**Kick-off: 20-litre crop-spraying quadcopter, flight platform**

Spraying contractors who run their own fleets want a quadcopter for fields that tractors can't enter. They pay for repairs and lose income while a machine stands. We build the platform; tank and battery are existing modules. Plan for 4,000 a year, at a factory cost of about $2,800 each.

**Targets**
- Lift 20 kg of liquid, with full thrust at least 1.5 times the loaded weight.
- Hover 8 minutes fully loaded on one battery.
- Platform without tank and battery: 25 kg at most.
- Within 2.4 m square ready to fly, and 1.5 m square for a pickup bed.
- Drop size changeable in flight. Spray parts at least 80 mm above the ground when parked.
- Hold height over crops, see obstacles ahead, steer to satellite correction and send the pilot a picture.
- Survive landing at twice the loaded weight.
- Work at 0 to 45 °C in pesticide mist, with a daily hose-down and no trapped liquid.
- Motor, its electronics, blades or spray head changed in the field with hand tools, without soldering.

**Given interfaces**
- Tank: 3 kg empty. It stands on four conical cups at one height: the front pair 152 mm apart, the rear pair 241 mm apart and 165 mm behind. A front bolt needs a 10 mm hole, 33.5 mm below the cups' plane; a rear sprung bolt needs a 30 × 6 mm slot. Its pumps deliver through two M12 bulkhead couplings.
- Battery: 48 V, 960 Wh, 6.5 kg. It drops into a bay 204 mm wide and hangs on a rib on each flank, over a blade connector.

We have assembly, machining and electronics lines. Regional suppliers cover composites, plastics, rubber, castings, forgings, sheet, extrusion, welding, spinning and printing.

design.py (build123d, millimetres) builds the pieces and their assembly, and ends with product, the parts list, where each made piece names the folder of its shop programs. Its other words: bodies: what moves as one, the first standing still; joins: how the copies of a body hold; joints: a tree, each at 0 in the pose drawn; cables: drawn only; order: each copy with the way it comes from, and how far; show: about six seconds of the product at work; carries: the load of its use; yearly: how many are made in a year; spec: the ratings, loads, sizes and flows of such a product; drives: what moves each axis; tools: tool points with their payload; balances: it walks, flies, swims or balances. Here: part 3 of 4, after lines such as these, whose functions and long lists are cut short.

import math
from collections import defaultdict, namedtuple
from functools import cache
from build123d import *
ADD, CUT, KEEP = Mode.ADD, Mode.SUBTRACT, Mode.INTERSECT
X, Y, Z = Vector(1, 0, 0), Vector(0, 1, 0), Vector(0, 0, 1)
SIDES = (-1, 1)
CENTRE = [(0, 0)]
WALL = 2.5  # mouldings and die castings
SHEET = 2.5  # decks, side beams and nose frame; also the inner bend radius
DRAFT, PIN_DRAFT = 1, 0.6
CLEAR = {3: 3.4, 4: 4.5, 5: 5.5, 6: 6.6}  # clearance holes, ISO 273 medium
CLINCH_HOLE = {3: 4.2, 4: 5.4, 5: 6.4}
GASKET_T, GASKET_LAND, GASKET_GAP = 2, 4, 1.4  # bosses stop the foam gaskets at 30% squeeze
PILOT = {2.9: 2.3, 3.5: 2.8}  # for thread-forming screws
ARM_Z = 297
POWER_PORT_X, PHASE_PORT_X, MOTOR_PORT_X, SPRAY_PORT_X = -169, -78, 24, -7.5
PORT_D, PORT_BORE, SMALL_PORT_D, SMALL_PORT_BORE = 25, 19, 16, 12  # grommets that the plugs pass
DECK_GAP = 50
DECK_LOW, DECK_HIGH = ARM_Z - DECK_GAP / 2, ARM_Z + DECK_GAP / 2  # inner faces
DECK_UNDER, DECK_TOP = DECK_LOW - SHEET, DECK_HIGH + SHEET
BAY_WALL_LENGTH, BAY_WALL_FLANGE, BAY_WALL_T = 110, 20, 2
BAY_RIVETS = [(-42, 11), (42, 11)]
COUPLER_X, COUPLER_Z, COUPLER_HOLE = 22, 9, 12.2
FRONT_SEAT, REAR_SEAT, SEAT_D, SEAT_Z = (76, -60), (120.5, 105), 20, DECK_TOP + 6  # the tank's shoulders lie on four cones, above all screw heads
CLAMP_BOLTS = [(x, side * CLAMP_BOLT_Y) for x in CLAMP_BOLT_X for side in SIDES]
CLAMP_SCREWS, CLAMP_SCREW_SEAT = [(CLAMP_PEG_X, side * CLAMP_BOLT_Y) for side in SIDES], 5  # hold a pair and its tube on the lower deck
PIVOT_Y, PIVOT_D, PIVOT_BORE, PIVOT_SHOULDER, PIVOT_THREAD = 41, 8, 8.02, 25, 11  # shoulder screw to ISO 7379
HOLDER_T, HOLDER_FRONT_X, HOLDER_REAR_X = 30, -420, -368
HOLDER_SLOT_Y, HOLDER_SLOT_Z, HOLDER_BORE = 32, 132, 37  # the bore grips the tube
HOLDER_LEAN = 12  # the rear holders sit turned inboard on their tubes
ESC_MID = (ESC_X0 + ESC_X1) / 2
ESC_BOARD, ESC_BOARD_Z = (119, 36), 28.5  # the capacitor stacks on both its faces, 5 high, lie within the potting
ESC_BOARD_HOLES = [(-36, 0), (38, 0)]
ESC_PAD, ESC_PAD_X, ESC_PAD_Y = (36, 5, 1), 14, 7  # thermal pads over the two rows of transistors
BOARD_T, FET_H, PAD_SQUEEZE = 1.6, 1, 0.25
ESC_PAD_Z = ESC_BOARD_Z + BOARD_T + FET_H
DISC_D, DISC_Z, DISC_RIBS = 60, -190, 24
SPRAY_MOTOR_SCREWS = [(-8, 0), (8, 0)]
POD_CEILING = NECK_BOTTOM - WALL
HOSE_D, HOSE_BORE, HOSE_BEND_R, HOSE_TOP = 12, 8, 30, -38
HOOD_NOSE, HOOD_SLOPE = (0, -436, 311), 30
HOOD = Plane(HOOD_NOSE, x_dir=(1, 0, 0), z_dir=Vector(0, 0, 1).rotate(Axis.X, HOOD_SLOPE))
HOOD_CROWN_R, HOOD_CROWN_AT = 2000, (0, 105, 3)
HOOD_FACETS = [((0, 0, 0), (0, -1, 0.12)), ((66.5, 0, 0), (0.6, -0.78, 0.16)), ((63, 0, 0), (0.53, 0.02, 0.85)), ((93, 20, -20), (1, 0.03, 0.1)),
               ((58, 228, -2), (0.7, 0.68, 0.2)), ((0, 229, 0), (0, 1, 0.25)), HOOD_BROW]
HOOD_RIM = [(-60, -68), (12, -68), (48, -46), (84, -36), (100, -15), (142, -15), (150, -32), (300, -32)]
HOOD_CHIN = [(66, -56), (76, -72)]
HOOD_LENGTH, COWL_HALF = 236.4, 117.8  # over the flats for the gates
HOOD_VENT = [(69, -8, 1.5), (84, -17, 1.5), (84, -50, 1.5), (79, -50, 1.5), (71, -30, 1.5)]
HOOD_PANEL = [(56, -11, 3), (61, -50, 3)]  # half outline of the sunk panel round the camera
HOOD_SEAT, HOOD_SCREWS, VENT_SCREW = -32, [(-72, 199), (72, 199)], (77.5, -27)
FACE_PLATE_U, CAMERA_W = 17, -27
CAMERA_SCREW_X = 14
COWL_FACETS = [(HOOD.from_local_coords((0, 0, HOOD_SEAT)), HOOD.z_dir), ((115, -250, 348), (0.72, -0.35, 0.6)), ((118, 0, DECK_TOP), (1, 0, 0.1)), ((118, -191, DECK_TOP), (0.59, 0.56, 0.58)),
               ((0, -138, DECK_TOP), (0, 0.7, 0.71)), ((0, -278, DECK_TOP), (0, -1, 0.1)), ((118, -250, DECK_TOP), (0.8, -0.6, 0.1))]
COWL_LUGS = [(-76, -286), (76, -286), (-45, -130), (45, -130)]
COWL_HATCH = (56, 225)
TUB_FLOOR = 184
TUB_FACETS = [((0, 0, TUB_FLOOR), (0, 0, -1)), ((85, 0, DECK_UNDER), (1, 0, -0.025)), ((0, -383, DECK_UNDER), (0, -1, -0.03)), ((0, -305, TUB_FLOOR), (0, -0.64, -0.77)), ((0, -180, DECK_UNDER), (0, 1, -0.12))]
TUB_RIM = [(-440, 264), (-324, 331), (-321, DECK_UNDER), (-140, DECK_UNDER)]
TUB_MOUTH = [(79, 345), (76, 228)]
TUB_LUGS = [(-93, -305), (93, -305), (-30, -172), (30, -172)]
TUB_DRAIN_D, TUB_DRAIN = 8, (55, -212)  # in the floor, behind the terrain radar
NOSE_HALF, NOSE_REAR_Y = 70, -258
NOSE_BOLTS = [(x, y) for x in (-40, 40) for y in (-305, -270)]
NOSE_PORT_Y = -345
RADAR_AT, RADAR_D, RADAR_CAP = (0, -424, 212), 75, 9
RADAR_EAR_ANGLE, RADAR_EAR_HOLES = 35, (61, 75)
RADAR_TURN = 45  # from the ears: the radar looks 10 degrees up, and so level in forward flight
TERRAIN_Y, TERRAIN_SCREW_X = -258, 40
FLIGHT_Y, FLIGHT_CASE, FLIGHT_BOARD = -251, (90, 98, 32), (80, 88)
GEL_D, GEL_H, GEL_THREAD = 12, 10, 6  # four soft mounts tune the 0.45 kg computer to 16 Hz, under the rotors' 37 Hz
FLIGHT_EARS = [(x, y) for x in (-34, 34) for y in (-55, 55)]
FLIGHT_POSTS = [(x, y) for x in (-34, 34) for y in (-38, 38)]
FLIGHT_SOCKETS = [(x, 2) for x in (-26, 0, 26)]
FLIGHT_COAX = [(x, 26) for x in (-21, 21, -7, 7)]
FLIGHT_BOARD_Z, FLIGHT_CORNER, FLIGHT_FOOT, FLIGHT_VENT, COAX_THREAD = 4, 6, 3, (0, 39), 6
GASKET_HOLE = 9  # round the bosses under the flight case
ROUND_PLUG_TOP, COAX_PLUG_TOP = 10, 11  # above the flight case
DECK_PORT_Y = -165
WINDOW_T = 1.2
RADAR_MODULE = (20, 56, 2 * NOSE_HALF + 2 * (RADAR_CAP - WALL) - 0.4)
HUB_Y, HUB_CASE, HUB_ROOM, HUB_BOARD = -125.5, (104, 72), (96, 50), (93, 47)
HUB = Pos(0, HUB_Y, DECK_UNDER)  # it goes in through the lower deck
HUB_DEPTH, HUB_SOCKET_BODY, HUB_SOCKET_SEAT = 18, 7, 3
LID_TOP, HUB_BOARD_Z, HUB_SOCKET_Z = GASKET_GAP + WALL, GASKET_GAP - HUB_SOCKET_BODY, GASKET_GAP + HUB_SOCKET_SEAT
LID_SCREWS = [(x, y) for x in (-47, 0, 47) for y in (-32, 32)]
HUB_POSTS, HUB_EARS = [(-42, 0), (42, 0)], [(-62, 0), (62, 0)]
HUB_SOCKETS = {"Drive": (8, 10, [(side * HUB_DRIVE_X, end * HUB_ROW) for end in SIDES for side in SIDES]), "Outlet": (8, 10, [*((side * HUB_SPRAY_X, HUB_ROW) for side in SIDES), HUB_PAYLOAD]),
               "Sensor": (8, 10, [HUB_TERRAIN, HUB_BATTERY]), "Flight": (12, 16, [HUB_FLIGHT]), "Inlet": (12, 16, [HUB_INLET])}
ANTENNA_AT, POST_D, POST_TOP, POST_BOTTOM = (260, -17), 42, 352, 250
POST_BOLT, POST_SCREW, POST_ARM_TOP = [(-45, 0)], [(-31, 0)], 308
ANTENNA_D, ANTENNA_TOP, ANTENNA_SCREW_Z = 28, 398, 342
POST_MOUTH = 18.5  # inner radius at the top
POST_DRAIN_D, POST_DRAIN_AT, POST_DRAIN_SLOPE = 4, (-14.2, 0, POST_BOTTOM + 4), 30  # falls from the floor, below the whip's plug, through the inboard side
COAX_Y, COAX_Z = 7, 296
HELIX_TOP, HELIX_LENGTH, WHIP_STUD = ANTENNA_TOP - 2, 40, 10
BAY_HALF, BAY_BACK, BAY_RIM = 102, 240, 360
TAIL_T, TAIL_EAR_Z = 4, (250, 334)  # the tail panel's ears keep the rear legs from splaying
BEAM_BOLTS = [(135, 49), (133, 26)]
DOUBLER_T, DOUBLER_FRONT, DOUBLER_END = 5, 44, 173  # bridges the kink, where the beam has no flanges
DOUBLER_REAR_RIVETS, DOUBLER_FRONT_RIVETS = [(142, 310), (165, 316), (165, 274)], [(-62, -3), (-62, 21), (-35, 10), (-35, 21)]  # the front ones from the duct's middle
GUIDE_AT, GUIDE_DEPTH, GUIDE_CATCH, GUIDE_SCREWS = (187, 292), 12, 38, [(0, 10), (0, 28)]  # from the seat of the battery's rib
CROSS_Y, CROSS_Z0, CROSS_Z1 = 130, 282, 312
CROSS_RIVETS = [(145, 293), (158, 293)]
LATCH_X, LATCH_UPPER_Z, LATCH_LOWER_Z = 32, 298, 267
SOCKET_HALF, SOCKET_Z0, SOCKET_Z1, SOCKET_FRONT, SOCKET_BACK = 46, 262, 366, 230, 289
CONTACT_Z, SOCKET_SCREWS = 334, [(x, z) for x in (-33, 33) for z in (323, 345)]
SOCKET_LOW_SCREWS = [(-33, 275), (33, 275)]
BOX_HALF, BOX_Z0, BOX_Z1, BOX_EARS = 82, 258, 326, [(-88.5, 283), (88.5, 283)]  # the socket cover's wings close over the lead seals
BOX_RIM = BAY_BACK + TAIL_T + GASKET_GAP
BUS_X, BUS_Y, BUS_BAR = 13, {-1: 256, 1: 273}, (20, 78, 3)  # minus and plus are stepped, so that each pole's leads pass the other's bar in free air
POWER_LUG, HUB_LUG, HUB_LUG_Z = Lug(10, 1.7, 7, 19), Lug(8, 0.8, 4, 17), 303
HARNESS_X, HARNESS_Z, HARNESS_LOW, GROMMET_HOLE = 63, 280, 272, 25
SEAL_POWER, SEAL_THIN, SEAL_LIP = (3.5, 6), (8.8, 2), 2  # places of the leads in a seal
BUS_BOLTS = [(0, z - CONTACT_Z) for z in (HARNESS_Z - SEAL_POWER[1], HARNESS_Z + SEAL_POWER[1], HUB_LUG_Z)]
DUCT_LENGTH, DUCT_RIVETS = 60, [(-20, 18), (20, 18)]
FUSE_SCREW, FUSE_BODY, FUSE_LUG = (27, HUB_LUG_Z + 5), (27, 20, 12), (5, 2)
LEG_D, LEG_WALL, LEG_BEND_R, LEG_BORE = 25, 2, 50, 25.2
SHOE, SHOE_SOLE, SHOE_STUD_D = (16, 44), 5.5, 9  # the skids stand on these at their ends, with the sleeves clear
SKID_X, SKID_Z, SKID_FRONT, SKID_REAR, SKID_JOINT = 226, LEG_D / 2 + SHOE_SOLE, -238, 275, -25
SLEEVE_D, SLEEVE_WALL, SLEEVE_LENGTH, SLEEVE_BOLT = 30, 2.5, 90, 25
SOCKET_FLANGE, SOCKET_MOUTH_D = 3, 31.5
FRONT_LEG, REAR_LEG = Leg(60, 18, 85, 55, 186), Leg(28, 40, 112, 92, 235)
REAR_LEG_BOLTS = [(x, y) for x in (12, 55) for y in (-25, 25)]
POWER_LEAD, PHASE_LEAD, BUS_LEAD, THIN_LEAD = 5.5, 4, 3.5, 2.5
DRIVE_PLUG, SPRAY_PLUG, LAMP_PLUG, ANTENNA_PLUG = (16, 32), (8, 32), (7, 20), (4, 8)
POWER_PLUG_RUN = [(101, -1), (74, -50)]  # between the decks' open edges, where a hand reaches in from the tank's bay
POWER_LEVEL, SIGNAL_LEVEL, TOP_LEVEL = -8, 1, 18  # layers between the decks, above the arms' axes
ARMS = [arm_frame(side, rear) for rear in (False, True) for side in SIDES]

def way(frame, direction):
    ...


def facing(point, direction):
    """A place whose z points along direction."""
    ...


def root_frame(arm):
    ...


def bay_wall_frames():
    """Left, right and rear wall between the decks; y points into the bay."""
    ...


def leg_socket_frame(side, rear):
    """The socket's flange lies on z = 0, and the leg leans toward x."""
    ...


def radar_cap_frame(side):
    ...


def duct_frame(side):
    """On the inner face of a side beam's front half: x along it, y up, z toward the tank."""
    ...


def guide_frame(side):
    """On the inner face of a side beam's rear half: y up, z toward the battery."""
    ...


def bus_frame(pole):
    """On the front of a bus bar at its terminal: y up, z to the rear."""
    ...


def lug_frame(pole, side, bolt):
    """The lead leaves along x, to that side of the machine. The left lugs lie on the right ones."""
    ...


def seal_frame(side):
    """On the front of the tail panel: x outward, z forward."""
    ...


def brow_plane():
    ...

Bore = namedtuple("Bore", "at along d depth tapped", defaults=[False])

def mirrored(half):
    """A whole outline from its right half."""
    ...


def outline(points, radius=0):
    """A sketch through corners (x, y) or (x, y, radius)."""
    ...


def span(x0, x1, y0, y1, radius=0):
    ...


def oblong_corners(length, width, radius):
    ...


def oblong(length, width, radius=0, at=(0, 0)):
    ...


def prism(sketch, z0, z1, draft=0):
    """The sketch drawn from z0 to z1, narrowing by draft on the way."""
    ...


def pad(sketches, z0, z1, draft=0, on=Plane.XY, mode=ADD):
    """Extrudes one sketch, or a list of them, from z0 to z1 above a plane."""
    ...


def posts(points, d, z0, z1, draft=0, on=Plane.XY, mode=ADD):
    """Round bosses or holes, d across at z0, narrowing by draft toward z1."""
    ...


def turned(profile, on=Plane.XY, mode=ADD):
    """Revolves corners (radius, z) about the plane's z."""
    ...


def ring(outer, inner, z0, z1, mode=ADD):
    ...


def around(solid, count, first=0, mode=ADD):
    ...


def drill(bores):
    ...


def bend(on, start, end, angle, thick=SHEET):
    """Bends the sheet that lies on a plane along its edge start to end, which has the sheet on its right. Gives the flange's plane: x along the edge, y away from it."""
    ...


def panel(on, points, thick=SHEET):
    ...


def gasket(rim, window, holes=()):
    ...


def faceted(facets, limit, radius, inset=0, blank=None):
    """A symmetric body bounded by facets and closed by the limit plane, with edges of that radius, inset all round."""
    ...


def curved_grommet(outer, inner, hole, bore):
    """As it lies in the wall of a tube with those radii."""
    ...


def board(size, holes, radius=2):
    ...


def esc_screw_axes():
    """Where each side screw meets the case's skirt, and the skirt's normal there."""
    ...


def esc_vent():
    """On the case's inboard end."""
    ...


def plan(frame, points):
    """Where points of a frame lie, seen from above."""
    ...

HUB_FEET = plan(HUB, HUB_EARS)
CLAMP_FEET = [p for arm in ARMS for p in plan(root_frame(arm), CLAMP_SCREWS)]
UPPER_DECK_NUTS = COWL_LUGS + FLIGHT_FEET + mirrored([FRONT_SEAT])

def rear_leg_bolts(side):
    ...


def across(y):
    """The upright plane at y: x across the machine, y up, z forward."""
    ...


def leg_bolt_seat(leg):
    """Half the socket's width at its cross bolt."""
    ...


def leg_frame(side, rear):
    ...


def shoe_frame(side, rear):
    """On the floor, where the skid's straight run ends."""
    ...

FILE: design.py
def make_skid_shoe():
    r, neck = SHOE_STUD_D / 2, SHOE_SOLE + LEG_WALL + 1.2
    with BuildPart() as shoe:
        pad(oblong(*SHOE, 3), SHOE_SOLE + 4.5, 0, 5)
        fillet(shoe.edges().group_by(Axis.Z)[0], 1.5)
        posts([(0, SKID_Z)], LEG_D, -SHOE[1], SHOE[1], on=Plane.XZ, mode=CUT)
        turned([(0, SHOE_SOLE - 1), (r, SHOE_SOLE - 1), (r, neck), (r + 0.8, neck), (r - 1, neck + 4), (0, neck + 4)])  # the barbed stud snaps into the tube
    return shoe.part


# ---------------------------------------------------------------- Nose

@cache
def hood_body(inset):
    crown = Location(Vector(HOOD_CROWN_AT) - Z * HOOD_CROWN_R, (0, 90, 0)) * Solid.make_sphere(HOOD_CROWN_R - inset, angle1=-90, angle2=90)
    return faceted(HOOD_FACETS, ((0, 0, -95), -Z), 6, inset, crown)


def below_hood_rim(mode):
    pad(outline([*HOOD_RIM, (HOOD_RIM[-1][0], -130), (HOOD_RIM[0][0], -130)]), -150, 150, on=Plane.YZ, mode=mode)
    pad(outline(mirrored(HOOD_CHIN)), -10, 60, on=Plane.XZ, mode=mode)  # clears the radar


def hood_face_openings(mode, reach=20):
    """The camera's window in its sunk panel, and the two corner vents with a screw at the bottom of each."""
    face = Plane(HOOD_FACETS[0][0], x_dir=X, z_dir=HOOD_FACETS[0][1])
    extrude(face.offset(-0.6).location * outline(mirrored(HOOD_PANEL)), amount=reach, dir=-Y, mode=mode)
    pad(oblong(40, 25, 12, (0, CAMERA_W)), reach, 5, DRAFT, on=Plane.XZ, mode=mode)
    pad(oblong(38, 23, 11, (0, CAMERA_W)), 5, -2, 35, on=Plane.XZ, mode=mode)
    pad([outline([(side * p[0], *p[1:]) for p in HOOD_VENT]) for side in SIDES], reach, WALL - FACE_PLATE_U, DRAFT, on=Plane.XZ, mode=mode)
    posts(mirrored([VENT_SCREW]), CLEAR[3], WALL - FACE_PLATE_U, -FACE_PLATE_U, on=Plane.XZ, mode=mode)


def hood_window_plan(inset):
    return outline(mirrored([(33 - inset, 7 + inset, 5), (42 - inset, 27 - inset, 1.5)]))


def make_hood():
    seat = VENT_SCREW[1] - 6
    with BuildPart() as vent_housings:
        pad([outline([(side * x, z) for x, z in [(66, 2), (68.6, -31), (77.3, -52.5), (86, -52.5), (87, 2)]]) for side in SIDES], 20, -FACE_PLATE_U, on=Plane.XZ)
        pad(outline([(FACE_PLATE_U, seat), (FACE_PLATE_U - 0.5, -60), (30, -60), (30, seat)]), -100, 100, on=Plane.YZ, mode=CUT)  # drafted below their seats on the nose frame
    with BuildPart() as room:
        add(hood_body(WALL))
        posts(HOOD_SCREWS, 13, HOOD_SEAT, 5, -DRAFT, mode=CUT)
        add(vent_housings.part, mode=CUT)
    with BuildPart() as hood:
        add(hood_body(0))
        below_hood_rim(CUT)
        split(bisect_by=across(HOOD_LENGTH))
        add(room.part, mode=CUT)
        hood_face_openings(CUT)
        posts(HOOD_SCREWS, 8.5, HOOD_SEAT + WALL, 5, -DRAFT, mode=CUT)
        posts(HOOD_SCREWS, 3.8, HOOD_SEAT, HOOD_SEAT + WALL, mode=CUT)
        pad(hood_window_plan(-0.6), 1, -1, 12, on=brow_plane(), mode=CUT)
    return hood.part


def make_hood_window():
    with BuildPart() as window:
        pad(hood_window_plan(-0.2), WINDOW_T - 1, -1, 12)
    return window.part


@cache
def cowl_body(inset):
    return faceted(COWL_FACETS, ((0, 0, DECK_TOP - 20), -Z), 8, inset)


def cowl_bores():
    return [Bore((*p, DECK_TOP + WALL), -Z, CLEAR[4], WALL) for p in COWL_LUGS]

@cache
def cowl_moulding():
    with BuildPart() as cowl:
        add(cowl_body(0))
        pad(span(-COWL_HALF, COWL_HALF, -400, 0), DECK_TOP, 500, mode=KEEP)
        for x, y in COWL_LUGS:
            lug = Pos(0, 0, DECK_TOP) * oblong(14, 22, 5, (x, y + (4 if y < FLIGHT_Y else -3)))
            extrude(lug, amount=WALL / HOOD.z_dir.Z, dir=HOOD.z_dir)
        add(cowl_body(WALL), mode=CUT)
        pad(span(-COWL_HATCH[0], COWL_HATCH[0], 100, COWL_HATCH[1], 8), HOOD_SEAT + 1, -90, 3, on=HOOD, mode=CUT)  # the flight computer is reached under the hood
        posts(HOOD_SCREWS, 7.5, HOOD_SEAT - 1, HOOD_SEAT - 12, DRAFT, on=HOOD)
        posts(HOOD_SCREWS, PILOT[3.5], HOOD_SEAT, HOOD_SEAT - 12, PIN_DRAFT, on=HOOD, mode=CUT)
    return cowl.part


def make_cowl():
    with BuildPart() as cowl:
        add(cowl_moulding())
        drill(cowl_bores())
    return cowl.part


@cache
def tub_body(inset):
    return faceted(TUB_FACETS, ((0, 0, 370), Z), 14, inset)


def above_tub_rim(mode):
    pad(outline([*TUB_RIM, (TUB_RIM[-1][0], 400), (TUB_RIM[0][0], 400)]), -150, 150, on=Plane.YZ, mode=mode)
    pad(outline(mirrored(TUB_MOUTH)), 335, 440, on=Plane.XZ, mode=mode)  # the nose frame and the radar's ears pass here


def make_nose_tub():
    with BuildPart() as tub:
        add(tub_body(0))
        above_tub_rim(CUT)
        pad([oblong(20, 14, 4, (x * 0.97, y)) if abs(x) > NOSE_HALF else oblong(14, 20, 4, (x, y - 3)) for x, y in TUB_LUGS], DECK_UNDER, DECK_UNDER - WALL, 2)
        add(tub_body(WALL), mode=CUT)
        posts(TUB_LUGS, CLEAR[4], DECK_UNDER - WALL, DECK_UNDER, mode=CUT)
        posts(mirrored([(TERRAIN_SCREW_X, TERRAIN_Y)]), CLEAR[4], TUB_FLOOR, TUB_FLOOR + WALL, mode=CUT)
        posts([(0, TERRAIN_Y)], 16, TUB_FLOOR, TUB_FLOOR + WALL, 2, mode=CUT)
        posts(mirrored([TUB_DRAIN]), TUB_DRAIN_D, TUB_FLOOR, TUB_FLOOR + WALL, 2, mode=CUT)
    return tub.part


def radar_screw_places(side):
    return [radar_cap_frame(side) * Pos(x, 0) for x in RADAR_EAR_HOLES]


def make_nose_frame():
    floor = Plane.XY.offset(DECK_UNDER - SHEET)
    slope = math.radians(HOOD_SLOPE)
    rise = DECK_UNDER + SHEET - HOOD_NOSE[2]  # of the front bend's centre over the hood's nose
    front = HOOD_NOSE[1] + (FACE_PLATE_U + 2 * SHEET - rise * math.sin(slope)) / math.cos(slope)
    edge, ear_front, ear_rear, neck = NOSE_HALF - 2 * SHEET, -383, -350, 56
    ear = [(0, 0), (ear_rear - ear_front, 0), (ear_rear - ear_front, 26, 6), (0, 26, 6)]
    with BuildPart() as frame:
        panel(floor, mirrored([(neck, front), (neck, ear_front), (edge, ear_front), (edge, ear_rear), (edge - 4, ear_rear), (edge - 4, NOSE_REAR_Y, 6)]))
        panel(bend(floor, (edge, ear_rear), (edge, ear_front), -90), ear)
        panel(bend(floor, (-edge, ear_front), (-edge, ear_rear), -90), ear)
        root = HOOD.to_local_coords(bend(floor, (neck, front), (-neck, front), 90 - HOOD_SLOPE).origin).Z
        face = Plane(HOOD.location * Plane.XZ.offset(-FACE_PLATE_U - SHEET).location)
        panel(face, mirrored([(neck, root), (neck, -44, 2), (84, -36, 3), (84, -21, 3), (60, -8, 4)]))
        posts(mirrored([VENT_SCREW]), CLINCH_HOLE[3], 0, SHEET, on=face, mode=CUT)
        posts(mirrored([(CAMERA_SCREW_X, CAMERA_W)]), CLEAR[3], 0, SHEET, on=face, mode=CUT)
        posts([(0, CAMERA_W)], 12, 0, SHEET, on=face, mode=CUT)
        posts(NOSE_BOLTS, CLEAR[5], 0, SHEET, on=floor, mode=CUT)
        posts([(0, NOSE_PORT_Y)], GROMMET_HOLE, 0, SHEET, on=floor, mode=CUT)
        drill([Bore(at.position, X * -side, CLINCH_HOLE[4], SHEET) for side in SIDES for at in radar_screw_places(side)])
    return frame.part


def make_camera():
    with BuildPart() as camera:
        pad(oblong(38, 26, 4), 0, 13)
        turned([(0, 13), (8, 13), (8, 17), (6, 17), (5, 16), (0, 17)])
        posts(mirrored([(CAMERA_SCREW_X, 0)]), 3, 0, 7, mode=CUT)
    return camera.part


def make_radome():
    with BuildPart() as radome:
        ring(RADAR_D, RADAR_D - 2 * WALL, -NOSE_HALF, NOSE_HALF)
        drill(radome_bores())
    return radome.part


def make_radar_cap():
    rim, spigot = RADAR_D / 2, RADAR_D / 2 - WALL - 0.1
    with BuildPart() as cap:
        turned([(0, RADAR_CAP), (rim - 0.3, RADAR_CAP, 4), (rim, 0), (spigot, 0), (spigot - 0.1, -6), (0, -6)])
        pad(outline([(20, -17), (RADAR_EAR_HOLES[1] + 9, -9, 7), (RADAR_EAR_HOLES[1] + 9, 9, 7), (20, 17)]), 0, WALL, 2)
        turned([(0, RADAR_CAP - WALL), (spigot - 1.8, RADAR_CAP - WALL, 1), (spigot - 1.5, -6), (0, -6)], mode=CUT)
        flank, end = RADAR_MODULE[0] / 2 + 0.1, RADAR_MODULE[1] / 2 + 0.1
        for rib in (span(flank, flank + 1.8, flank, 21), span(flank, 21, flank, flank + 1.8), span(end, end + 1.8, -6, 6)):
            around(prism(rib, RADAR_CAP - 1, 0, DRAFT), 4, RADAR_TURN)  # the radar stands between these; they form a cross, so that one cap serves both ends
        posts([(x, 0) for x in RADAR_EAR_HOLES], CLEAR[4], 0, WALL, mode=CUT)
    return cap.part


def radome_bores():
    """The cable entry, which the lead's plug passes, and a drain at the lowest line"""
    down = (-Y).rotate(Axis.Z, RADAR_TURN - RADAR_EAR_ANGLE)
    return [Bore(X * RADAR_D / 2, -X, SMALL_PORT_D, 5), Bore(down * RADAR_D / 2, -down, 4, 4)]


def make_radome_grommet():
    return curved_grommet(RADAR_D / 2, RADAR_D / 2 - WALL, SMALL_PORT_D, BUS_LEAD)


def make_forward_radar():
    with BuildPart() as radar:
        Box(*RADAR_MODULE)
        fillet(radar.edges().filter_by(Axis.Z), 3)
    return radar.part


def make_terrain_radar():
    with BuildPart() as radar:
        pad(oblong(130, 72, 12), 0, -22, 4)
        fillet(radar.edges().group_by(Axis.Z)[0], 5)
        posts(mirrored([(TERRAIN_SCREW_X, 0)]), 4, 0, -10, mode=CUT)
    return radar.part


FLIGHT_PLAN = oblong_corners(FLIGHT_CASE[0] + 2, 2 * FLIGHT_EARS[-1][1] + 14, FLIGHT_CORNER)  # the case's foot, with an ear at each end
FLIGHT_GASKET = (FLIGHT_PLAN, oblong_corners(FLIGHT_CASE[0] - 2 * GASKET_LAND, FLIGHT_CASE[1] - 2 * GASKET_LAND, GASKET_LAND), FLIGHT_EARS)


@cache
def flight_case_casting():
    width, length, height = FLIGHT_CASE
    with BuildPart() as case:
        pad(oblong(width, length, FLIGHT_CORNER), 0, height, 1.5)
        fillet(case.edges().group_by(Axis.Z)[-1], 2)
        pad(outline(FLIGHT_PLAN), 0, FLIGHT_FOOT, 3)
        posts(FLIGHT_EARS, GASKET_HOLE - 0.6, 0, -GASKET_GAP, 5)
        with Locations((0, -28)), GridLocations(6, 0, 13, 1):
            add(prism(oblong(2.4, 32), height, height + 5, 4))
        pad(oblong(width - 2 * WALL, length - 2 * WALL, 4), 0, height - WALL, 1.8, mode=CUT)
        posts(FLIGHT_POSTS, 7.4, height - 1, FLIGHT_BOARD_Z + BOARD_T, 1.5)
        pad(oblong(54, 12, 5, (0, FLIGHT_COAX[0][1])), height - 1, height - COAX_THREAD, 3)
        posts(FLIGHT_COAX, 4.4, height - COAX_THREAD, height, 2, mode=CUT)
    return case.part


def flight_case_bores():
    top = FLIGHT_CASE[2]
    return ([Bore((*p, FLIGHT_FOOT), -Z, CLEAR[4], FLIGHT_FOOT + GASKET_GAP) for p in FLIGHT_EARS] + [Bore((*p, top), -Z, 16.5, WALL) for p in FLIGHT_SOCKETS] + [Bore((*FLIGHT_VENT, top), -Z, 3, WALL)]
            + [Bore((*p, top), -Z, 6, COAX_THREAD + 2.5, True) for p in FLIGHT_COAX] + [Bore((*p, FLIGHT_BOARD_Z + BOARD_T), Z, 3, 8, True) for p in FLIGHT_POSTS])


def make_flight_case():
    with BuildPart() as case:
        add(flight_case_casting())
        drill(flight_case_bores())
        drill([Bore(b.at, Z, 2.5, b.depth + 1) for b in flight_case_bores() if b.along == Z])
    return case.part


def make_flight_gasket():
    return gasket(*FLIGHT_GASKET)


def make_flight_floor():
    with BuildPart() as floor:
        panel(Plane.XY, FLIGHT_PLAN)
        posts(FLIGHT_EARS, CLEAR[4], 0, SHEET, mode=CUT)
    return floor.part


def make_gel_mount():
    r = GEL_D / 2
    with BuildPart() as mount:
        turned([(0, GEL_H), (r, GEL_H), (r, GEL_H - 1), (r - 1.5, GEL_H / 2, 4), (r, 1), (r, 0), *shank(4, GEL_THREAD)])
        posts(CENTRE, 4, GEL_H, GEL_H - GEL_THREAD, mode=CUT)
    return mount.part


def make_vent_patch():
    """Lets the outside pressure reach the barometer."""
    with BuildPart() as patch:
        posts(CENTRE, 10, 0, 0.3)
    return patch.part


def make_flight_board():
    return board(FLIGHT_BOARD, FLIGHT_POSTS, 3)


def make_round_socket():
    with BuildPart() as socket:
        turned([(0, -15), (8, -15), (8, 0), (10, 0), (10, 3.6), (9.6, 4), (6, 4), (6, -5), (4.2, -5), (4.2, 3.5), (0, 3.5)])
    return socket.part


def make_coax_jack():
    with BuildPart() as jack:
        hexagon(8, 0, 2)
        posts(CENTRE, 6, -COAX_THREAD, 9)
    return jack.part


def make_round_plug(d):
    r = d / 2
    with BuildPart() as plug:
        turned([(0, 3.6), (r - 1.6, 3.6), (r - 1.6, -4), (r, -4), (r, 4), (r + 1.5, 4), (r + 1.5, ROUND_PLUG_TOP, 1), (0, ROUND_PLUG_TOP)])
    return plug.part


def make_coax_plug():
    with BuildPart() as plug:
        hexagon(8, 4, COAX_PLUG_TOP)
        posts(CENTRE, 6, 4, 9, mode=CUT)
    return plug.part


def make_board_socket(d, panel_d):
    """Soldered to the board; its shoulder seals under the lid."""
    r, foot = d / 2, -HUB_SOCKET_SEAT - HUB_SOCKET_BODY
    with BuildPart() as socket:
        turned([(0, foot), (panel_d / 2 + 1.5, foot), (panel_d / 2 + 1.5, -HUB_SOCKET_SEAT), (panel_d / 2, -HUB_SOCKET_SEAT), (panel_d / 2, 3.6), (panel_d / 2 - 0.4, 4), (r, 4), (r, -5), (r - 1.8, -5), (r - 1.8, 3.5), (0, 3.5)])
    return socket.part


def make_hub_tray():
    with BuildPart() as tray:
        pad([oblong(*HUB_CASE, 4), oblong(2 * HUB_EARS[1][0] + 14, 20, 6)], 0, -WALL, 2)
        pad(oblong(HUB_ROOM[0] + 4, HUB_ROOM[1] + 4, 5), 0, -HUB_DEPTH, DRAFT)
        fillet(tray.edges().group_by(Axis.Z)[0], 2)
        posts(LID_SCREWS, 6, 0, -9, DRAFT)
        pad(oblong(*HUB_ROOM, 3), 0, 2 - HUB_DEPTH, DRAFT, mode=CUT)
        posts(LID_SCREWS, PILOT[2.9], 0, -9, PIN_DRAFT, mode=CUT)
        posts(HUB_EARS, CLEAR[4], 0, -WALL, mode=CUT)
    return tray.part


HUB_GASKET = [oblong_corners(HUB_ROOM[0] + 2 * land, HUB_ROOM[1] + 2 * land, 3 + land) for land in (GASKET_LAND, 0)]


def make_hub_gasket():
    return gasket(*HUB_GASKET)


def make_hub_lid():
    with BuildPart() as lid:
        pad(oblong(*HUB_CASE, 4), GASKET_GAP, LID_TOP, 2)
        pad([oblong(1.5, HUB_ROOM[1] - 6, at=(side * (HUB_ROOM[0] / 2 - 1), 0)) for side in SIDES], GASKET_GAP, -4, 2)  # stiffen the ends and enter the tray
        posts(LID_SCREWS, 5.6, GASKET_GAP, 0, 5)
        posts(LID_SCREWS, 3.1, 0, LID_TOP, -DRAFT, mode=CUT)
        posts(HUB_POSTS, 6, HUB_BOARD_Z, GASKET_GAP, -DRAFT)
        posts(HUB_POSTS, PILOT[2.9], HUB_BOARD_Z, LID_TOP - 1, PIN_DRAFT, mode=CUT)
        for _, panel_d, places in HUB_SOCKETS.values():
            posts(places, panel_d + 0.4, GASKET_GAP, LID_TOP, mode=CUT)
    return lid.part


def make_hub_board():
    return board(HUB_BOARD, HUB_POSTS)


# ---------------------------------------------------------------- Antennas

def antenna_screw_bores(d, start):
    return [Bore((0, side * start, ANTENNA_SCREW_Z), Y * -side, d, 7) for side in SIDES]


def post_hollow(mode):
    turned([(0, POST_BOTTOM + 4), (10.6, POST_BOTTOM + 4), (POST_MOUTH - 0.8, DECK_LOW - 5, 2), (POST_MOUTH, POST_TOP), (0, POST_TOP)], mode=mode)


@cache
def antenna_post_moulding():
    r = POST_D / 2
    with BuildPart() as post:
        pad(span(-56, -10, -13, 13, 3), DECK_LOW, POST_ARM_TOP, DRAFT)
        fillet(post.edges().group_by(Axis.Z)[-1], 2)
        turned([(0, POST_BOTTOM), (12, POST_BOTTOM), (r - 0.1, DECK_LOW - 6, 4), (r, DECK_LOW), (r - 0.7, POST_TOP), (0, POST_TOP)])
        post_hollow(CUT)
        pad(span(-53.5, -21.5, -10.5, 10.5, 1.5), DECK_LOW, POST_ARM_TOP - WALL, DRAFT, mode=CUT)
        posts(POST_SCREW, 7, DECK_LOW, POST_ARM_TOP - 1, -0.5)
        posts(POST_SCREW, PILOT[3.5], DECK_LOW, DECK_LOW + 14, PIN_DRAFT, mode=CUT)
        posts(POST_SCREW, 4, POST_ARM_TOP, DECK_LOW + 16, DRAFT, mode=CUT)
        posts(POST_BOLT, 9.8, DECK_LOW, POST_ARM_TOP - 1, -0.5)  # this sleeve runs from deck to deck
        posts(POST_BOLT, 12, POST_ARM_TOP - 1, DECK_HIGH, DRAFT)
        for face in (DECK_LOW, DECK_HIGH):
            posts(POST_BOLT, CLEAR[5], ARM_Z, face, -PIN_DRAFT, mode=CUT)
        posts(CENTRE, 10.2, POST_BOTTOM, POST_BOTTOM + 4, -DRAFT, mode=CUT)
    return post.part


def antenna_post_bores():
    drain = Bore(POST_DRAIN_AT, X.rotate(Axis.Y, -POST_DRAIN_SLOPE), POST_DRAIN_D, 5)
    return antenna_screw_bores(3.1, POST_D / 2) + [Bore((-56, side * COAX_Y, COAX_Z), X, 6.5, 44) for side in SIDES] + [drain]  # an antenna plug passes beside the other lead


def make_antenna_post():
    with BuildPart() as post:
        add(antenna_post_moulding())
        drill(antenna_post_bores())
    return post.part


@cache
def antenna_cap_moulding():
    r, foot = ANTENNA_D / 2, ANTENNA_SCREW_Z - 6
    with BuildPart() as cap:
        turned([(0, ANTENNA_TOP), (r - 0.5, ANTENNA_TOP, 3), (r, POST_TOP + 4, 1), (POST_D / 2 - 0.8, POST_TOP + 2.5, 1), (POST_D / 2 - 0.7, POST_TOP), (POST_MOUTH - 0.2, POST_TOP), (POST_MOUTH - 0.4, foot),
                (POST_MOUTH - 3, foot), (POST_MOUTH - 3.2, POST_TOP - 1), (r - 2, POST_TOP + 1.5), (r - 2.5, ANTENNA_TOP - 2, 1), (0, ANTENNA_TOP - 2)])
        pad([oblong(5.6, 5, 1, (0, side * (r + 0.6))) for side in SIDES], POST_TOP + 1.6, foot + 2, PIN_DRAFT)  # bosses for the screws
    return cap.part


def make_antenna_cap():
    with BuildPart() as cap:
        add(antenna_cap_moulding())
        drill(antenna_screw_bores(PILOT[2.9], POST_MOUTH))
    return cap.part


def antenna_jack(mouth, inward, mode=CUT):
    posts(CENTRE, 2.4, mouth, mouth + 3 * inward, mode=mode)  # MMCX


def make_helix_antenna():
    with BuildPart() as helix:
        posts(CENTRE, 20, 0, -HELIX_LENGTH)
        antenna_jack(-HELIX_LENGTH, 1)
    return helix.part


def make_whip_antenna():
    with BuildPart() as whip:
        turned([(0, WHIP_STUD), (5, WHIP_STUD), (5, 0), (9.5, 0), (8, -76, 4), (0, -76)])
        antenna_jack(WHIP_STUD, -1)
    return whip.part


def make_antenna_plug():
    with BuildPart() as plug:
        posts(CENTRE, ANTENNA_PLUG[0], 0, ANTENNA_PLUG[1])
        antenna_jack(0, -1, ADD)
    return plug.part


# ---------------------------------------------------------------- Standard fasteners

def hexagon(flats, z0, z1, mode=ADD):
    corner = flats / math.sqrt(3)
    pad(outline([(corner * math.cos(k * math.pi / 3), corner * math.sin(k * math.pi / 3)) for k in range(6)]), z0, z1, mode=mode)


def shank(d, length):
    return [(d / 2, 0), (d / 2, 0.12 * d - length), (0.38 * d, -length), (0, -length)]


@cache
def make_cap_screw(d, length):
    head, key = {3: (5.5, 2.5), 4: (7, 3), 5: (8.5, 4)}[d]
    with BuildPart() as screw:
        turned([(0, d), (0.45 * head, d), (head / 2, 0.9 * d), (head / 2, 0), *shank(d, length)])
        hexagon(key, d, 0.45 * d, CUT)
    return screw.part


@cache
def make_button_screw(d, length):
    head, height = 0.95 * d, 0.55 * d
    with BuildPart() as screw:
        turned([(0, height), (0.45 * head, height), (0.92 * head, 0.45 * height, 0.3 * d), (head, 0.15 * height), (head, 0), *shank(d, length)])
        hexagon({3: 2, 4: 2.5, 5: 3}[d], height, 0.4 * height, CUT)
    return screw.part


@cache
def make_tapping_screw(d, length):
    head, height = 0.95 * d, 0.83 * d
    with BuildPart() as screw:
        turned([(0, height), (0.66 * head, height), (head, 0.58 * height), (head, 0), (d / 2, 0), (d / 2, 0.8 * d - length), (0.1 * d, -length), (0, -length)])
        pad(oblong(d, 0.22 * d), height, 0.46 * height, mode=CUT)
        pad(oblong(0.22 * d, d), height, 0.46 * height, mode=CUT)
    return screw.part


@cache
def make_set_screw(d, length):
    with BuildPart() as screw:
        turned([(0, 0), *shank(d, length)])
        hexagon(d / 2, 0, -0.4 * length, CUT)
    return screw.part


@cache
def make_lock_nut(d):
    flats, body, height = {4: (7, 3.2, 5), 5: (8, 4.7, 6.2), 6: (10, 5.2, 7)}[d]
    with BuildPart() as nut:
        hexagon(flats, 0, body)
        turned([(0, body), (0.47 * flats, body), (0.4 * flats, height), (0, height)])
        posts(CENTRE, d, 0, height, mode=CUT)
    return nut.part


@cache
def make_panel_nut(d, flats):
    with BuildPart() as nut:
        hexagon(flats, 0, 3)
        posts(CENTRE, d, 0, 3, mode=CUT)
    return nut.part


@cache
def make_clinch_nut(d):
    body, height = {3: (6.3, 1.5), 4: (7.9, 2), 5: (8.7, 2)}[d]
    with BuildPart() as nut:
        turned([(d / 2, -0.9), (CLINCH_HOLE[d] / 2, -0.9), (CLINCH_HOLE[d] / 2, 0), (body / 2, 0), (body / 2, height), (d / 2, height)])
    return nut.part


@cache
def make_blind_rivet(grip):
    with BuildPart() as rivet:
        turned([(0, 0.5), (1.2, 0.5), (1.2, 1.7), (2.7, 1.4), (4.2, 0.6), (4.2, 0), (2, 0), (2, -grip), (2.6, -grip), (2.9, -grip - 1.6), (2.1, -grip - 4), (0, -grip - 4.5)])
    return rivet.part


# ---------------------------------------------------------------- Pieces

BLACK, GRAPHITE, RED = "#17181b plastic", "#30343d plastic", "#f0143c plastic"
ANODISED, PAINTED = "black anodised", "#17181b paint"
CAST, SHEET_ALLOY, BAR_ALLOY, NYLON = "aluminium A380", "aluminium 5052-H32", "aluminium 6061-T6", "PA6-GF30"

MADE = [
    (SHEET_ALLOY, ANODISED, ["Upper deck", "Lower deck", "Side beam left", "Side beam right", "Tail panel", "Cross member", "Latch plate", "Nose frame", "Doubler left", "Doubler right", "Flight floor"]),
    (BAR_ALLOY, ANODISED, ["Front arm tube", "Rear arm tube", "Blade clamp", "Front leg left", "Front leg right", "Rear leg left", "Rear leg right", "Skid sleeve"]),
    ("aluminium 6063-T6", ANODISED, ["Side wall", "Rear wall", "Cable duct"]),
    (BAR_ALLOY, "aluminium", ["Inner spacer"]),
    (CAST, PAINTED, ["Root clamp", "Mount left", "Mount right", "Motor base", "Controller case", "Front leg socket", "Rear leg socket", "Atomizer stalk", "Atomizer pod"]),
    (CAST, "#e6123a paint", ["Motor bell"]),
    (CAST, "aluminium", ["Flight case"]),
    ("stainless steel 303", "stainless steel", ["Motor shaft"]),
    ("copper", "tin", ["Bus bar"]),
    (NYLON, GRAPHITE, ["Blade spar cw", "Blade spar ccw", "Blade cw", "Blade ccw"]),
    (NYLON, RED, ["Motor cover"]),
    (NYLON, BLACK, ["Bearing plate", "Controller saddle", "Antenna post", "Battery guide", "Front tank seat", "Rear tank seat"]),
    ("PA6-GF30 V0", BLACK, ["Socket front", "Socket cover"]),
    ("acetal (POM)", BLACK, ["Atomizer feed", "Atomizer inlet", "Atomizer disc"]),
    ("ASA", RED, ["Hood", "Bumper"]),
    ("ASA", BLACK, ["Cowl", "Nose tub"]),
    ("PC-ABS V0", BLACK, ["Hub tray", "Hub lid"]),
    ("ASA", "#22252c plastic", ["Radome", "Radar cap", "Antenna cap"]),
    ("PC", "#dcdce2 plastic", ["Lamp lens"]),
    ("PC", "#555a68 plastic", ["Hood window"]),
    ("foam", "black foam", ["Blade holder"]),  # firm closed-cell EVA, 55 Shore C
    ("foam", "black foam", ["Flight gasket", "Hub gasket", "Socket gasket"]),  # soft closed-cell EPDM
    ("rubber EPDM", "black rubber", ["Skid shoe", "Lead seal"]),
    ("FR4", "green plastic", ["Controller board", "Flight board", "Hub board", "Lamp board"]),
]
PIECES = {name: {"folder": name.lower().replace(" ", "_"), "material": material, "finish": finish} for material, finish, names in MADE for name in names}
PITCH = {3: 0.5, 4: 0.7, 5: 0.8, 6: 1, 8: 1, 10: 1, 12: 1, 16: 1.5}


def thread(d, z0, z1, male=False, at=(0, 0)):
    return {"male": male, "d": d, "pitch": PITCH[d], "from": [*at, z0], "to": [*at, z1]}


def unit(name, material, finish, grams, *threads, **words):
    return {"bought": name, "material": material, "finish": finish, "grams": grams, **({"threads": list(threads)} if threads else {}), **words}


MOTOR_KIT = "frameless brushless outrunner motor 84 x 30, 36 slots, 42 poles, 85 KV, 48 V, 3.5 kW"
MOTOR_BEARING = "sealed deep-groove ball bearing 6002-2RS C3, 15 x 32 x 9"
SPRAY_MOTOR = "sealed brushless outrunner motor 2214, 360 KV, 48 V, 120 W, with built-in driver"
PIECES |= {
    "Stator": unit(MOTOR_KIT, "electrical steel and copper", "copper", 720),
    "Magnet ring": unit(MOTOR_KIT, "steel and NdFeB", "nickel", 275),
    "Bearing inner ring": {"bought": MOTOR_BEARING, "material": "bearing steel 100Cr6", "finish": "bright steel"},
    "Bearing outer ring": {"bought": MOTOR_BEARING, "material": "bearing steel 100Cr6", "finish": "bright steel"},
    "Circlip": unit("shaft circlip DIN 471 15 x 1, groove 14.3 x 1.1", "spring steel", "blackened spring steel", 0.72),
    "Wave washer": unit("wave spring washer for bearing 6201, 31.6 x 26.4 x 0.4, 50 N", "spring steel", "bright steel", 0.74, flexible=True),
    "Wear washer": unit("ptfe washer 8.2 x 29 x 1", "PTFE", BLACK, 1.3),
    "Blade bush": unit("knurled bush for moulding in, 8.1 x 12 x 11", "stainless steel 303", "stainless steel", 5.3),
    "Pivot screw": unit("zinc-flake shoulder bolt ISO 7379, shoulder 8 x 25, thread M6, class 12.9", "alloy steel 12.9", "zinc steel", 17, thread(6, -PIVOT_SHOULDER - 2.6, -PIVOT_SHOULDER - PIVOT_THREAD, True)),
    "Thermal pad": unit("thermal gap pad 36 x 5 x 1, 6 W/mK", "silicone", "grey rubber", 0.6),
    "Spray motor base": unit(SPRAY_MOTOR, "aluminium 7075", "black anodised", 42, *(thread(3, 0, -4.5, at=p) for p in SPRAY_MOTOR_SCREWS)),
    "Spray motor rotor": unit(SPRAY_MOTOR, "stainless steel 304", "stainless steel", 38, thread(4, DISC_Z - POD_CEILING + 1, DISC_Z - POD_CEILING - 6, True)),
    "Atomizer hose": unit("chemical hose 8 x 12, 150 long", "TPE", "#e6dcc0 plastic", 9, tube=HOSE_D),
    "Hose clamp": unit("stepless ear hose clamp 10.8 to 13.3, band 5 x 0.5", "stainless steel 304", "stainless steel", 1, set=True),
    "Hose union": unit("hose union, barb 8 to cap nut for hose 6 x 8", "PP", BLACK, 2),
    "Hose coupler": unit("bulkhead quick coupling M12x1 with cap nut for hose 6 x 8", "acetal (POM)", BLACK, 6, thread(12, 0, -10, True)),
    "Battery connector": unit("sealed battery blade connector 60 V, 300 A, 8 power and 5 signal blades", "PBT-GF30 V0", "nickel", 140,
                              *(thread(5, BAY_BACK - y, BAY_BACK - y + 12, at=(pole * BUS_X, 0)) for pole, y in BUS_Y.items())),
    "Power lug": unit("crimp ring terminal 8 mm2, M5, sleeved", "copper, tinned", "tin", 3),
    "Hub lug": unit("heat-shrink ring lug 1.5 mm2, M5, 17 long", "copper, tinned", "tin", 0.6),
    "Blanking pin": unit("sealing pin 2.5 for an unused lead hole", "PA6", "white plastic", 0.1),
    "Payload socket": unit("sealed blind-mate socket 60 V, 15 A, 6 poles", "PBT-GF30 V0", BLACK, 30),
    "Grommet": unit("rubber grommet for a 25 mm hole, 25 x 19, 2.5 mm panel", "rubber", "black rubber", 2.8, flexible=True),
    "Tube grommet": unit("rubber grommet for a 25 mm hole, 25 x 19, 2 mm panel", "rubber", "black rubber", 2.8, flexible=True),
    "Spray grommet": unit("rubber grommet for a 16 mm hole, 16 x 12, 2 mm panel", "rubber", "black rubber", 1.4, flexible=True),
    "Motor grommet": unit("push-in rubber grommet for a 16 mm hole, 16 x 12, 3.5 mm panel", "rubber EPDM", "black rubber", 1.3, flexible=True),
    "Radome grommet": unit("split sealing grommet for a 16 mm hole and a 3.5 mm lead, 2.5 mm panel", "rubber", "black rubber", 2.2, flexible=True),
    "Power plug": unit("sealed keyed plug and socket, 2 poles, 60 V, 80 A", "PA6", "yellow plastic", 14),
    "Phase plug": unit("sealed keyed plug and socket, 3 poles, 60 V, 70 A, 100 A for a minute", "PA6", "yellow plastic", 16),
    "Spray plug": unit("sealed keyed plug and socket, 4 poles, 60 V, 4 A", "TPU", BLACK, 3),
    "Lamp plug": unit("sealed keyed plug and socket, 2 poles, 30 V, 1 A", "TPU", BLACK, 1.5),
    "Antenna plug": unit("coaxial cable plug MMCX, 50 ohm", "brass", "gold", 0.7),
    "Controller potting": unit("two-part silicone potting compound", "silicone", "grey rubber", 50),
    "Fuse holder": unit("sealed fuse holder with leads and mini blade fuse 58 V, 15 A", "PA6", BLACK, 12),
    "Vent patch": unit("membrane vent 10 on a self-adhesive polyester ring", "PET", "white plastic", 0.05),
    "Gel mount": unit("silicone gel mount 12 x 10, 1.2 N/mm, M4 stud and tapped hole", "silicone", "grey rubber", 3, thread(4, 0, -GEL_THREAD, True), thread(4, GEL_H, GEL_H - GEL_THREAD)),
    "Camera": unit("sealed pilot camera module with video transmitter, 12 V, 2 W", "aluminium", BLACK, 35, *(thread(3, 0, 7, at=(side * CAMERA_SCREW_X, 0)) for side in SIDES)),
    "Forward radar": unit("sealed obstacle radar module 24 GHz, 12 V, 4 W", "aluminium", "aluminium", 240),
    "Terrain radar": unit("sealed terrain radar module 24 GHz, 12 V, 2 W", "PC", BLACK, 190, *(thread(4, 0, -10, at=(side * TERRAIN_SCREW_X, 0)) for side in SIDES)),
    "Round socket": unit("sealed one-piece M12 panel socket, 8 poles, 30 V, 2 A", "brass, nickel plated", "nickel", 21, thread(16, 0, -15, True), thread(12, 4, -5)),
    "Round plug": unit("low overmoulded M12 cable plug, 8 poles, keyed", "TPU", BLACK, 6, thread(12, 4, -4, True)),
    "Coax jack": unit("sealed coaxial bulkhead jack M6, 50 ohm", "brass", "gold", 3.5, thread(6, 0, -COAX_THREAD, True), thread(6, 2, 9, True)),
    "Coax plug": unit("coaxial cable plug M6, 50 ohm", "brass", "gold", 2, thread(6, 4, 9)),
    "Helix antenna": unit("RTK helix antenna element 20 x 40", "FR4", "copper", 15),  # passive: it only receives, and makes no heat
    "Whip antenna": unit("2.4 GHz whip antenna with M10x1 stud", "TPU", BLACK, 24, thread(10, 0, 10, True)),
    "Short rivet": unit("blind rivet 4 x 8, dome, aluminium, grip 3 to 5", "aluminium AlMg3.5", "aluminium", 0.7, set=True),
    "Doubler rivet": unit("blind rivet 4 x 13, dome, stainless, grip 6.5 to 8.5", "stainless steel 304", "stainless steel", 1.6, set=True),
    "Long rivet": unit("blind rivet 4 x 16, dome, stainless, grip 9 to 12", "stainless steel 304", "stainless steel", 1.9, set=True),
}
CODINGS = {"Drive": "A-coded, 3 poles, 60 V, 3 A", "Outlet": "P-coded, 4 poles, 60 V, 4 A", "Sensor": "B-coded, 5 poles, 30 V, 3 A", "Flight": "A-coded, 8 poles, 30 V, 2 A", "Inlet": "L-coded, 4 poles, 63 V, 16 A"}
for kind, (d, panel_d, _) in HUB_SOCKETS.items():
    PIECES[f"{kind} socket"] = unit(f"sealed M{d} board socket with O-ring, {CODINGS[kind]}", "brass, nickel plated", "nickel", {8: 5, 12: 13}[d], thread(panel_d, 4, -HUB_SOCKET_SEAT, True), thread(d, 4, -5))
    PIECES[f"{kind} plug"] = unit(f"low overmoulded M{d} cable plug, {CODINGS[kind]}", "TPU", BLACK, {8: 3, 12: 6}[d], thread(d, 4, -4, True))
STANDARDS = {"Cap screw": "ISO4762", "Button screw": "ISO7380", "Tapping screw": "TAPPING", "Set screw": "ISO4026", "Lock nut": "ISO10511", "Washer": "ISO7089", "Clinch nut": "CLINCH"}
PANEL_NUTS = {10: 13, 12: 15, 16: 19}  # across flats
PIECES |= {f"Panel nut M{d}": unit(f"panel nut M{d}x{PITCH[d]}, {flats} across flats", "brass, nickel plated", "nickel", 2.2, thread(d, 0, 3)) for d, flats in PANEL_NUTS.items()}


# ---------------------------------------------------------------- Places, in the order of assembly

PLACES, BODIES, JOINS, JOINTS, DRIVES, ORDER = defaultdict(list), defaultdict(list, airframe=[]), [], [], [], []
WORLD = Location()


class Bench:
    """Fits pieces in one frame: to the machine itself, or to a group that is built aside."""

    def __init__(self, frame=WORLD, group=None, steps=None):
        self.frame, self.group, self.steps = frame, group, [] if group else ORDER if steps is None else steps

    def at(self, frame):
        return Bench(self.frame * frame, steps=self.steps)

    def put(self, piece, come=Z, places=(WORLD,), body=None, join=None, travel=60, **words):
        kind, _, size = piece.rpartition(" ")
        if kind in STANDARDS:
            PIECES[piece] = {"bought": f"{STANDARDS[kind]} {size}", "material": "stainless steel 304", "finish": "stainless steel"}
        copies = [f"{piece}-{len(PLACES[piece]) + k + 1}" for k in range(len(places))]
        PLACES[piece] += [self.frame * place for place in places]
        self.steps.append({"put": copies, **({"from": list(way(self.frame, come)), "travel": travel} if self.steps and not {"path", "in_place"} & set(words) else {}), **words})
        if body:
            BODIES[body] += copies
        if join:
            JOINS.extend([copy, *join] for copy in copies)
        return copies[0]

    def fasten(self, piece, points, z, come=Z, travel=None, **words):
        """Screws, nuts or rivets that bear at height z and come from that way."""
        length = float(piece.rpartition("x")[2]) if "screw" in piece and "x" in piece else 10
        return self.put(piece, come, [facing((*p, z), come) for p in points], travel=travel or length + 2, **words)

    def with_last(self):
        self.steps[-2]["put"] += self.steps[-1]["put"]
        self.steps.pop()

    def take(self, other, come=Z, travel=60):
        self.steps += [{"group": other.group, "steps": other.steps}, {"put": [f"@{other.group}"], "from": list(way(self.frame, come)), "travel": travel}]


def hinge(name, on, frame, axis, **words):
    JOINTS.append({"name": name, "type": "hinge", "on": on, "moves": name, "at": list(frame.position), "axis": list(axis), **words})


def fit_lower_deck():
    bench = Bench()
    deck = bench.put("Lower deck")
    bench.fasten("Clinch nut M4", TUB_LUGS + HUB_FEET, DECK_LOW, join=(deck, "press"))
    bench.fasten("Clinch nut M4", CLAMP_FEET, DECK_UNDER, -Z, join=(deck, "press"))
    bench.fasten("Clinch nut M5", NOSE_BOLTS, DECK_LOW, join=(deck, "press"))
    walls = bay_wall_frames()
    bench.put("Side wall", Z, walls[:2])
    bench.put("Rear wall", Z, walls[2:])
    bench.fasten("Short rivet", [p for wall in walls for p in plan(wall, BAY_RIVETS)], DECK_UNDER, -Z)
    bulkhead = bench.at(walls[2] * Plane.XZ.location)
    bulkhead.fasten("Hose coupler", mirrored([(COUPLER_X, COUPLER_Z)]), 0, travel=25)
    bulkhead.fasten("Panel nut M12", mirrored([(COUPLER_X, COUPLER_Z)]), -BAY_WALL_T, -Z, travel=25)


def fit_hub():
    bench, hub, card = Bench(HUB), Bench(HUB, "hub"), Bench(HUB, "hub board")
    hub_board = card.put("Hub board", places=[Location((0, 0, HUB_BOARD_Z), (180, 0, 0))])
    for kind, (_, _, places) in HUB_SOCKETS.items():
        card.fasten(f"{kind} socket", places, HUB_SOCKET_Z, join=(hub_board, "solder"))
    hub.put("Hub lid")
    hub.take(card, -Z, 20)
    for _, panel_d, places in HUB_SOCKETS.values():
        hub.fasten(f"Panel nut M{panel_d}", places, LID_TOP)
    hub.fasten("Tapping screw 2.9x9.5", HUB_POSTS, HUB_BOARD_Z - BOARD_T, -Z)
    hub.put("Hub gasket", -Z)
    hub.put("Hub tray", -Z)
    hub.fasten("Tapping screw 2.9x9.5", LID_SCREWS, LID_TOP)
    for kind, (_, _, places) in HUB_SOCKETS.items():  # the leads hang out of the deck's opening for this
        hub.fasten(f"{kind} plug", places, HUB_SOCKET_Z)
    bench.take(hub, -Z)
    bench.fasten("Button screw M4x8", HUB_EARS, -WALL, -Z)


def fit_arm_tube(arm):
    root = Bench(root_frame(arm))
    lower = root.put("Root clamp", Z, [Rot(180, 0, 0)])
    tube = Bench(arm.at).put("Rear arm tube" if arm.rear else "Front arm tube", join=(lower, "clamp"))
    root.put("Root clamp", join=(tube, "clamp"))
    root.fasten("Cap screw M4x35", CLAMP_SCREWS, CLAMP_SCREW_SEAT, travel=60)

def build_socket_panel():
    bench = Bench(group="socket panel")
    tail = bench.put("Tail panel")
    face = bench.at(across(BAY_BACK).location)
    face.fasten("Clinch nut M4", SOCKET_LOW_SCREWS, -TAIL_T, -Z, join=(tail, "press"))
    face.fasten("Clinch nut M4", [FUSE_SCREW, *BOX_EARS], 0, join=(tail, "press"))
    face.put("Fuse holder", -Z, [Pos(*FUSE_SCREW, -TAIL_T)])
    face.fasten("Button screw M4x8", [FUSE_SCREW], -TAIL_T - FUSE_LUG[1], -Z)
    left_seal = bench.put("Lead seal", -Y, [seal_frame(side) for side in SIDES], join=(tail, "snap"), travel=12)
    bench.at(seal_frame(-1)).fasten("Blanking pin", [SEAL_THIN], SEAL_LIP, join=(left_seal, "press"))
    face.put("Battery connector", Z, [Pos(0, CONTACT_Z)])
    for pole, name in zip(SIDES, ("minus bar", "plus bar")):
        bar, terminal = Bench(bus_frame(pole), name), bench.at(bus_frame(pole))
        copper = bar.put("Bus bar")
        bar.fasten("Clinch nut M5", BUS_BOLTS, 0, -Z, join=(copper, "press"))
        terminal.take(bar)
        terminal.fasten("Button screw M5x12", CENTRE, BUS_BAR[2])
        for side in (1, -1):
            bench.put("Power lug", Y, [lug_frame(pole, side, bolt) for bolt in BUS_BOLTS[:2]], travel=10)
        terminal.fasten("Button screw M5x10", BUS_BOLTS[:2], BUS_BAR[2] + 2 * POWER_LUG.palm)
        bench.put("Hub lug", Y, [lug_frame(pole, 1, BUS_BOLTS[2])], travel=10)
        terminal.fasten("Button screw M5x8", BUS_BOLTS[2:], BUS_BAR[2] + HUB_LUG.palm)
    face.put("Socket front", Z, [face.frame.inverse()])
    face.fasten("Button screw M4x20", SOCKET_LOW_SCREWS, BAY_BACK - SOCKET_FRONT)
    return bench


def close_socket(bench):
    face = bench.at(across(BAY_BACK).location)
    face.put("Socket gasket", -Z, [Pos(0, 0, -TAIL_T - GASKET_T)])
    bench.put("Socket cover", Y)
    face.fasten("Tapping screw 3.5x22", SOCKET_SCREWS, BAY_BACK - SOCKET_FRONT)
    face.fasten("Button screw M4x12", BOX_EARS, BAY_BACK - BOX_RIM - WALL, -Z)


def hand(side):
    return "right" if side > 0 else "left"


def build_side_beam(side):
    flank = Bench(group=f"{hand(side)} side beam")
    beam = flank.put(f"Side beam {hand(side)}")
    wall, duct, guide = flank.at(Plane.YZ.location), flank.at(duct_frame(side)), flank.at(guide_frame(side))
    nuts, seat = [(side * x, y) for x, y in BEAM_BOLTS], [(side * REAR_SEAT[0], REAR_SEAT[1])]
    flank.fasten("Clinch nut M5", nuts, DECK_LOW + SHEET, join=(beam, "press"))
    flank.fasten("Clinch nut M5", nuts, DECK_HIGH - SHEET, -Z, join=(beam, "press"))
    flank.fasten("Clinch nut M4", seat, DECK_HIGH - SHEET, -Z, join=(beam, "press"))
    guide.fasten("Clinch nut M4", GUIDE_SCREWS, -SHEET, -Z, join=(beam, "press"))
    flank.put(f"Doubler {hand(side)}", X * side)
    wall.fasten("Doubler rivet", DOUBLER_REAR_RIVETS, side * (BAY_HALF + SHEET + DOUBLER_T), Z * side, travel=15)
    duct.fasten("Doubler rivet", [(side * x, y) for x, y in DOUBLER_FRONT_RIVETS], -SHEET - DOUBLER_T, -Z, travel=15)
    duct.put("Cable duct", travel=30)
    duct.fasten("Short rivet", DUCT_RIVETS, -SHEET, -Z)
    flank.fasten("Rear tank seat", seat, DECK_HIGH)
    flank.fasten("Button screw M4x8", seat, DECK_HIGH + WALL)
    guide.put("Battery guide", travel=20)
    guide.fasten("Button screw M4x8", GUIDE_SCREWS, WALL)
    return flank


def build_tail():
    bench, latch = Bench(group="tail"), Bench(group="latch plate")
    bench.put("Cross member")
    web = bench.at(across(CROSS_Y).location)
    upper, lower = mirrored([(LATCH_X, LATCH_UPPER_Z)]), mirrored([(LATCH_X, LATCH_LOWER_Z)])
    plate = latch.put("Latch plate")
    latch.at(web.frame).fasten("Clinch nut M4", upper + lower, -2 * SHEET, -Z, join=(plate, "press"))
    bench.take(latch, Y)
    web.fasten("Button screw M4x8", upper, 0)
    web.put("Payload socket", Z, [Pos(0, LATCH_LOWER_Z, -SHEET)])
    web.fasten("Button screw M4x8", lower, 0)
    for side in SIDES:
        bench.take(build_side_beam(side), X * side)
        bench.at(Plane.YZ.location).fasten("Long rivet", CROSS_RIVETS, side * (BAY_HALF + SHEET + DOUBLER_T), Z * side, travel=18)
    bench.take(build_socket_panel(), Y, 80)
    for side in SIDES:
        flange = bench.at(leg_socket_frame(side, True))
        flange.put("Rear leg socket")
        for hole, at in zip(REAR_LEG_BOLTS, rear_leg_bolts(side)):
            screw, grip = ("Button screw M5x20", SHEET + TAIL_T) if at.Y > BAY_BACK else ("Button screw M5x16", SHEET)
            flange.fasten(screw, [hole], SOCKET_FLANGE)
            bench.put("Lock nut M5", X * -side, [facing(at - X * side * grip, X * -side)], travel=12)
    close_socket(bench)
    return bench


def plug_level(arm):
    return (DRIVE_PLUG[0] + 1) / (-2 if arm.rear else 2)


def power_plug(arm):
    start, end = (Vector(arm.side * x, y, ARM_Z + POWER_LEVEL + plug_level(arm)) for x, y in POWER_PLUG_RUN)
    return facing((start + end) / 2, end - start)


def fit_tail():
    bench = Bench()
    bench.take(build_tail(), Y)
    bench.fasten("Button screw M5x8", mirrored(BEAM_BOLTS), DECK_UNDER, -Z)
    for arm in ARMS[::-1]:
        bench.put("Power plug", Z, [power_plug(arm)])


def close_deck():
    bench, top = Bench(), Bench(group="upper deck")
    deck = top.put("Upper deck")
    top.fasten("Clinch nut M4", UPPER_DECK_NUTS, DECK_HIGH, -Z, join=(deck, "press"))
    top.fasten("Grommet", [(0, DECK_PORT_Y)], DECK_TOP)
    bench.take(top)
    bench.fasten("Button screw M5x8", mirrored(BEAM_BOLTS), DECK_TOP)
    bench.fasten("Front tank seat", mirrored([FRONT_SEAT]), DECK_TOP)
    bench.fasten("Button screw M4x8", mirrored([FRONT_SEAT]), DECK_TOP + WALL)
    bench.fasten("Short rivet", [p for wall in bay_wall_frames() for p in plan(wall, BAY_RIVETS)], DECK_TOP)
    for arm in ARMS:
        root, face = Bench(root_frame(arm)), DECK_GAP / 2 + SHEET
        if not arm.rear:
            bench.put("Front leg socket", -Z, [leg_socket_frame(arm.side, False)])
        root.fasten("Cap screw M5x65", CLAMP_BOLTS, face)
        root.fasten("Lock nut M5", CLAMP_BOLTS[:4], -face - (0 if arm.rear else SOCKET_FLANGE), -Z)
        root.fasten("Lock nut M5", CLAMP_BOLTS[4:], -face, -Z)


def fit_skid(side):
    bench = Bench()
    front = bench.put(f"Front leg {hand(side)}", way(leg_frame(side, False), Z), travel=80)
    sleeve = bench.put("Skid sleeve", Y, [Location((side * SKID_X, SKID_JOINT, SKID_Z), (90, 0, 0))])
    back = bench.put(f"Rear leg {hand(side)}", way(leg_frame(side, True), Z), travel=80, aside={sleeve: [0, -SLEEVE_LENGTH / 2 - 5, 0]})
    for rear, leg in ((False, FRONT_LEG), (True, REAR_LEG)):
        cross = bench.at(leg_frame(side, rear) * Location((0, 0, leg.bolt), (90, 0, 0)))
        cross.fasten("Button screw M4x40", CENTRE, leg_bolt_seat(leg))
        cross.fasten("Lock nut M4", CENTRE, -leg_bolt_seat(leg), -Z)
    joint = bench.at(Plane((side * SKID_X, SKID_JOINT, SKID_Z), x_dir=Y, z_dir=X * side).location)
    joint.fasten("Button screw M4x40", mirrored([(SLEEVE_BOLT, 0)]), SLEEVE_D / 2)
    joint.fasten("Lock nut M4", mirrored([(SLEEVE_BOLT, 0)]), -SLEEVE_D / 2, -Z)
    for rear, tube in ((False, front), (True, back)):
        bench.put("Skid shoe", -Z, [shoe_frame(side, rear)], join=(tube, "snap"), travel=12)


def fit_controller(arm):
    bench, unit_bench = Bench(arm.at), Bench(arm.at, f"{arm.name} controller")
    bench.put("Tube grommet", Z, [Pos(x, 0) for x in (POWER_PORT_X, PHASE_PORT_X, MOTOR_PORT_X)], travel=12)
    if arm.rear:
        bench.put("Spray grommet", -Z, [Location((SPRAY_PORT_X, 0, 0), (180, 0, 0))], travel=12)
    case = unit_bench.put("Controller case")
    unit_bench.put("Thermal pad", -Z, [Pos(ESC_MID + ESC_PAD_X, side * ESC_PAD_Y, ESC_PAD_Z) for side in SIDES], join=(case, "glue"))  # they stick by their own tack
    unit_bench.put("Controller board", -Z, [Pos(ESC_MID, 0, ESC_BOARD_Z)])
    unit_bench.fasten("Button screw M3x6", plan(Pos(ESC_MID, 0), ESC_BOARD_HOLES), ESC_BOARD_Z, -Z)
    unit_bench.put("Controller potting", join=(case, "glue"), in_place="poured")
    unit_bench.put("Button screw M3x5", way(esc_vent(), Z), [esc_vent()], travel=10)
    bench.take(unit_bench)
    bench.put("Controller saddle", -Z)
    for at, normal in esc_screw_axes():
        bench.put("Button screw M3x8", normal, [facing(at + normal * WALL, normal)], travel=12)


def holder_lean(arm):
    return -arm.side * HOLDER_LEAN if arm.rear else 0


def rotor_frame(arm):
    """Turned until the stowed blades point through their holder."""
    aside = HOLDER_SLOT_Z * math.sin(math.radians(holder_lean(arm)))
    return arm.at * Rot(0, 0, math.degrees(math.atan(-aside / HOLDER_REAR_X)))
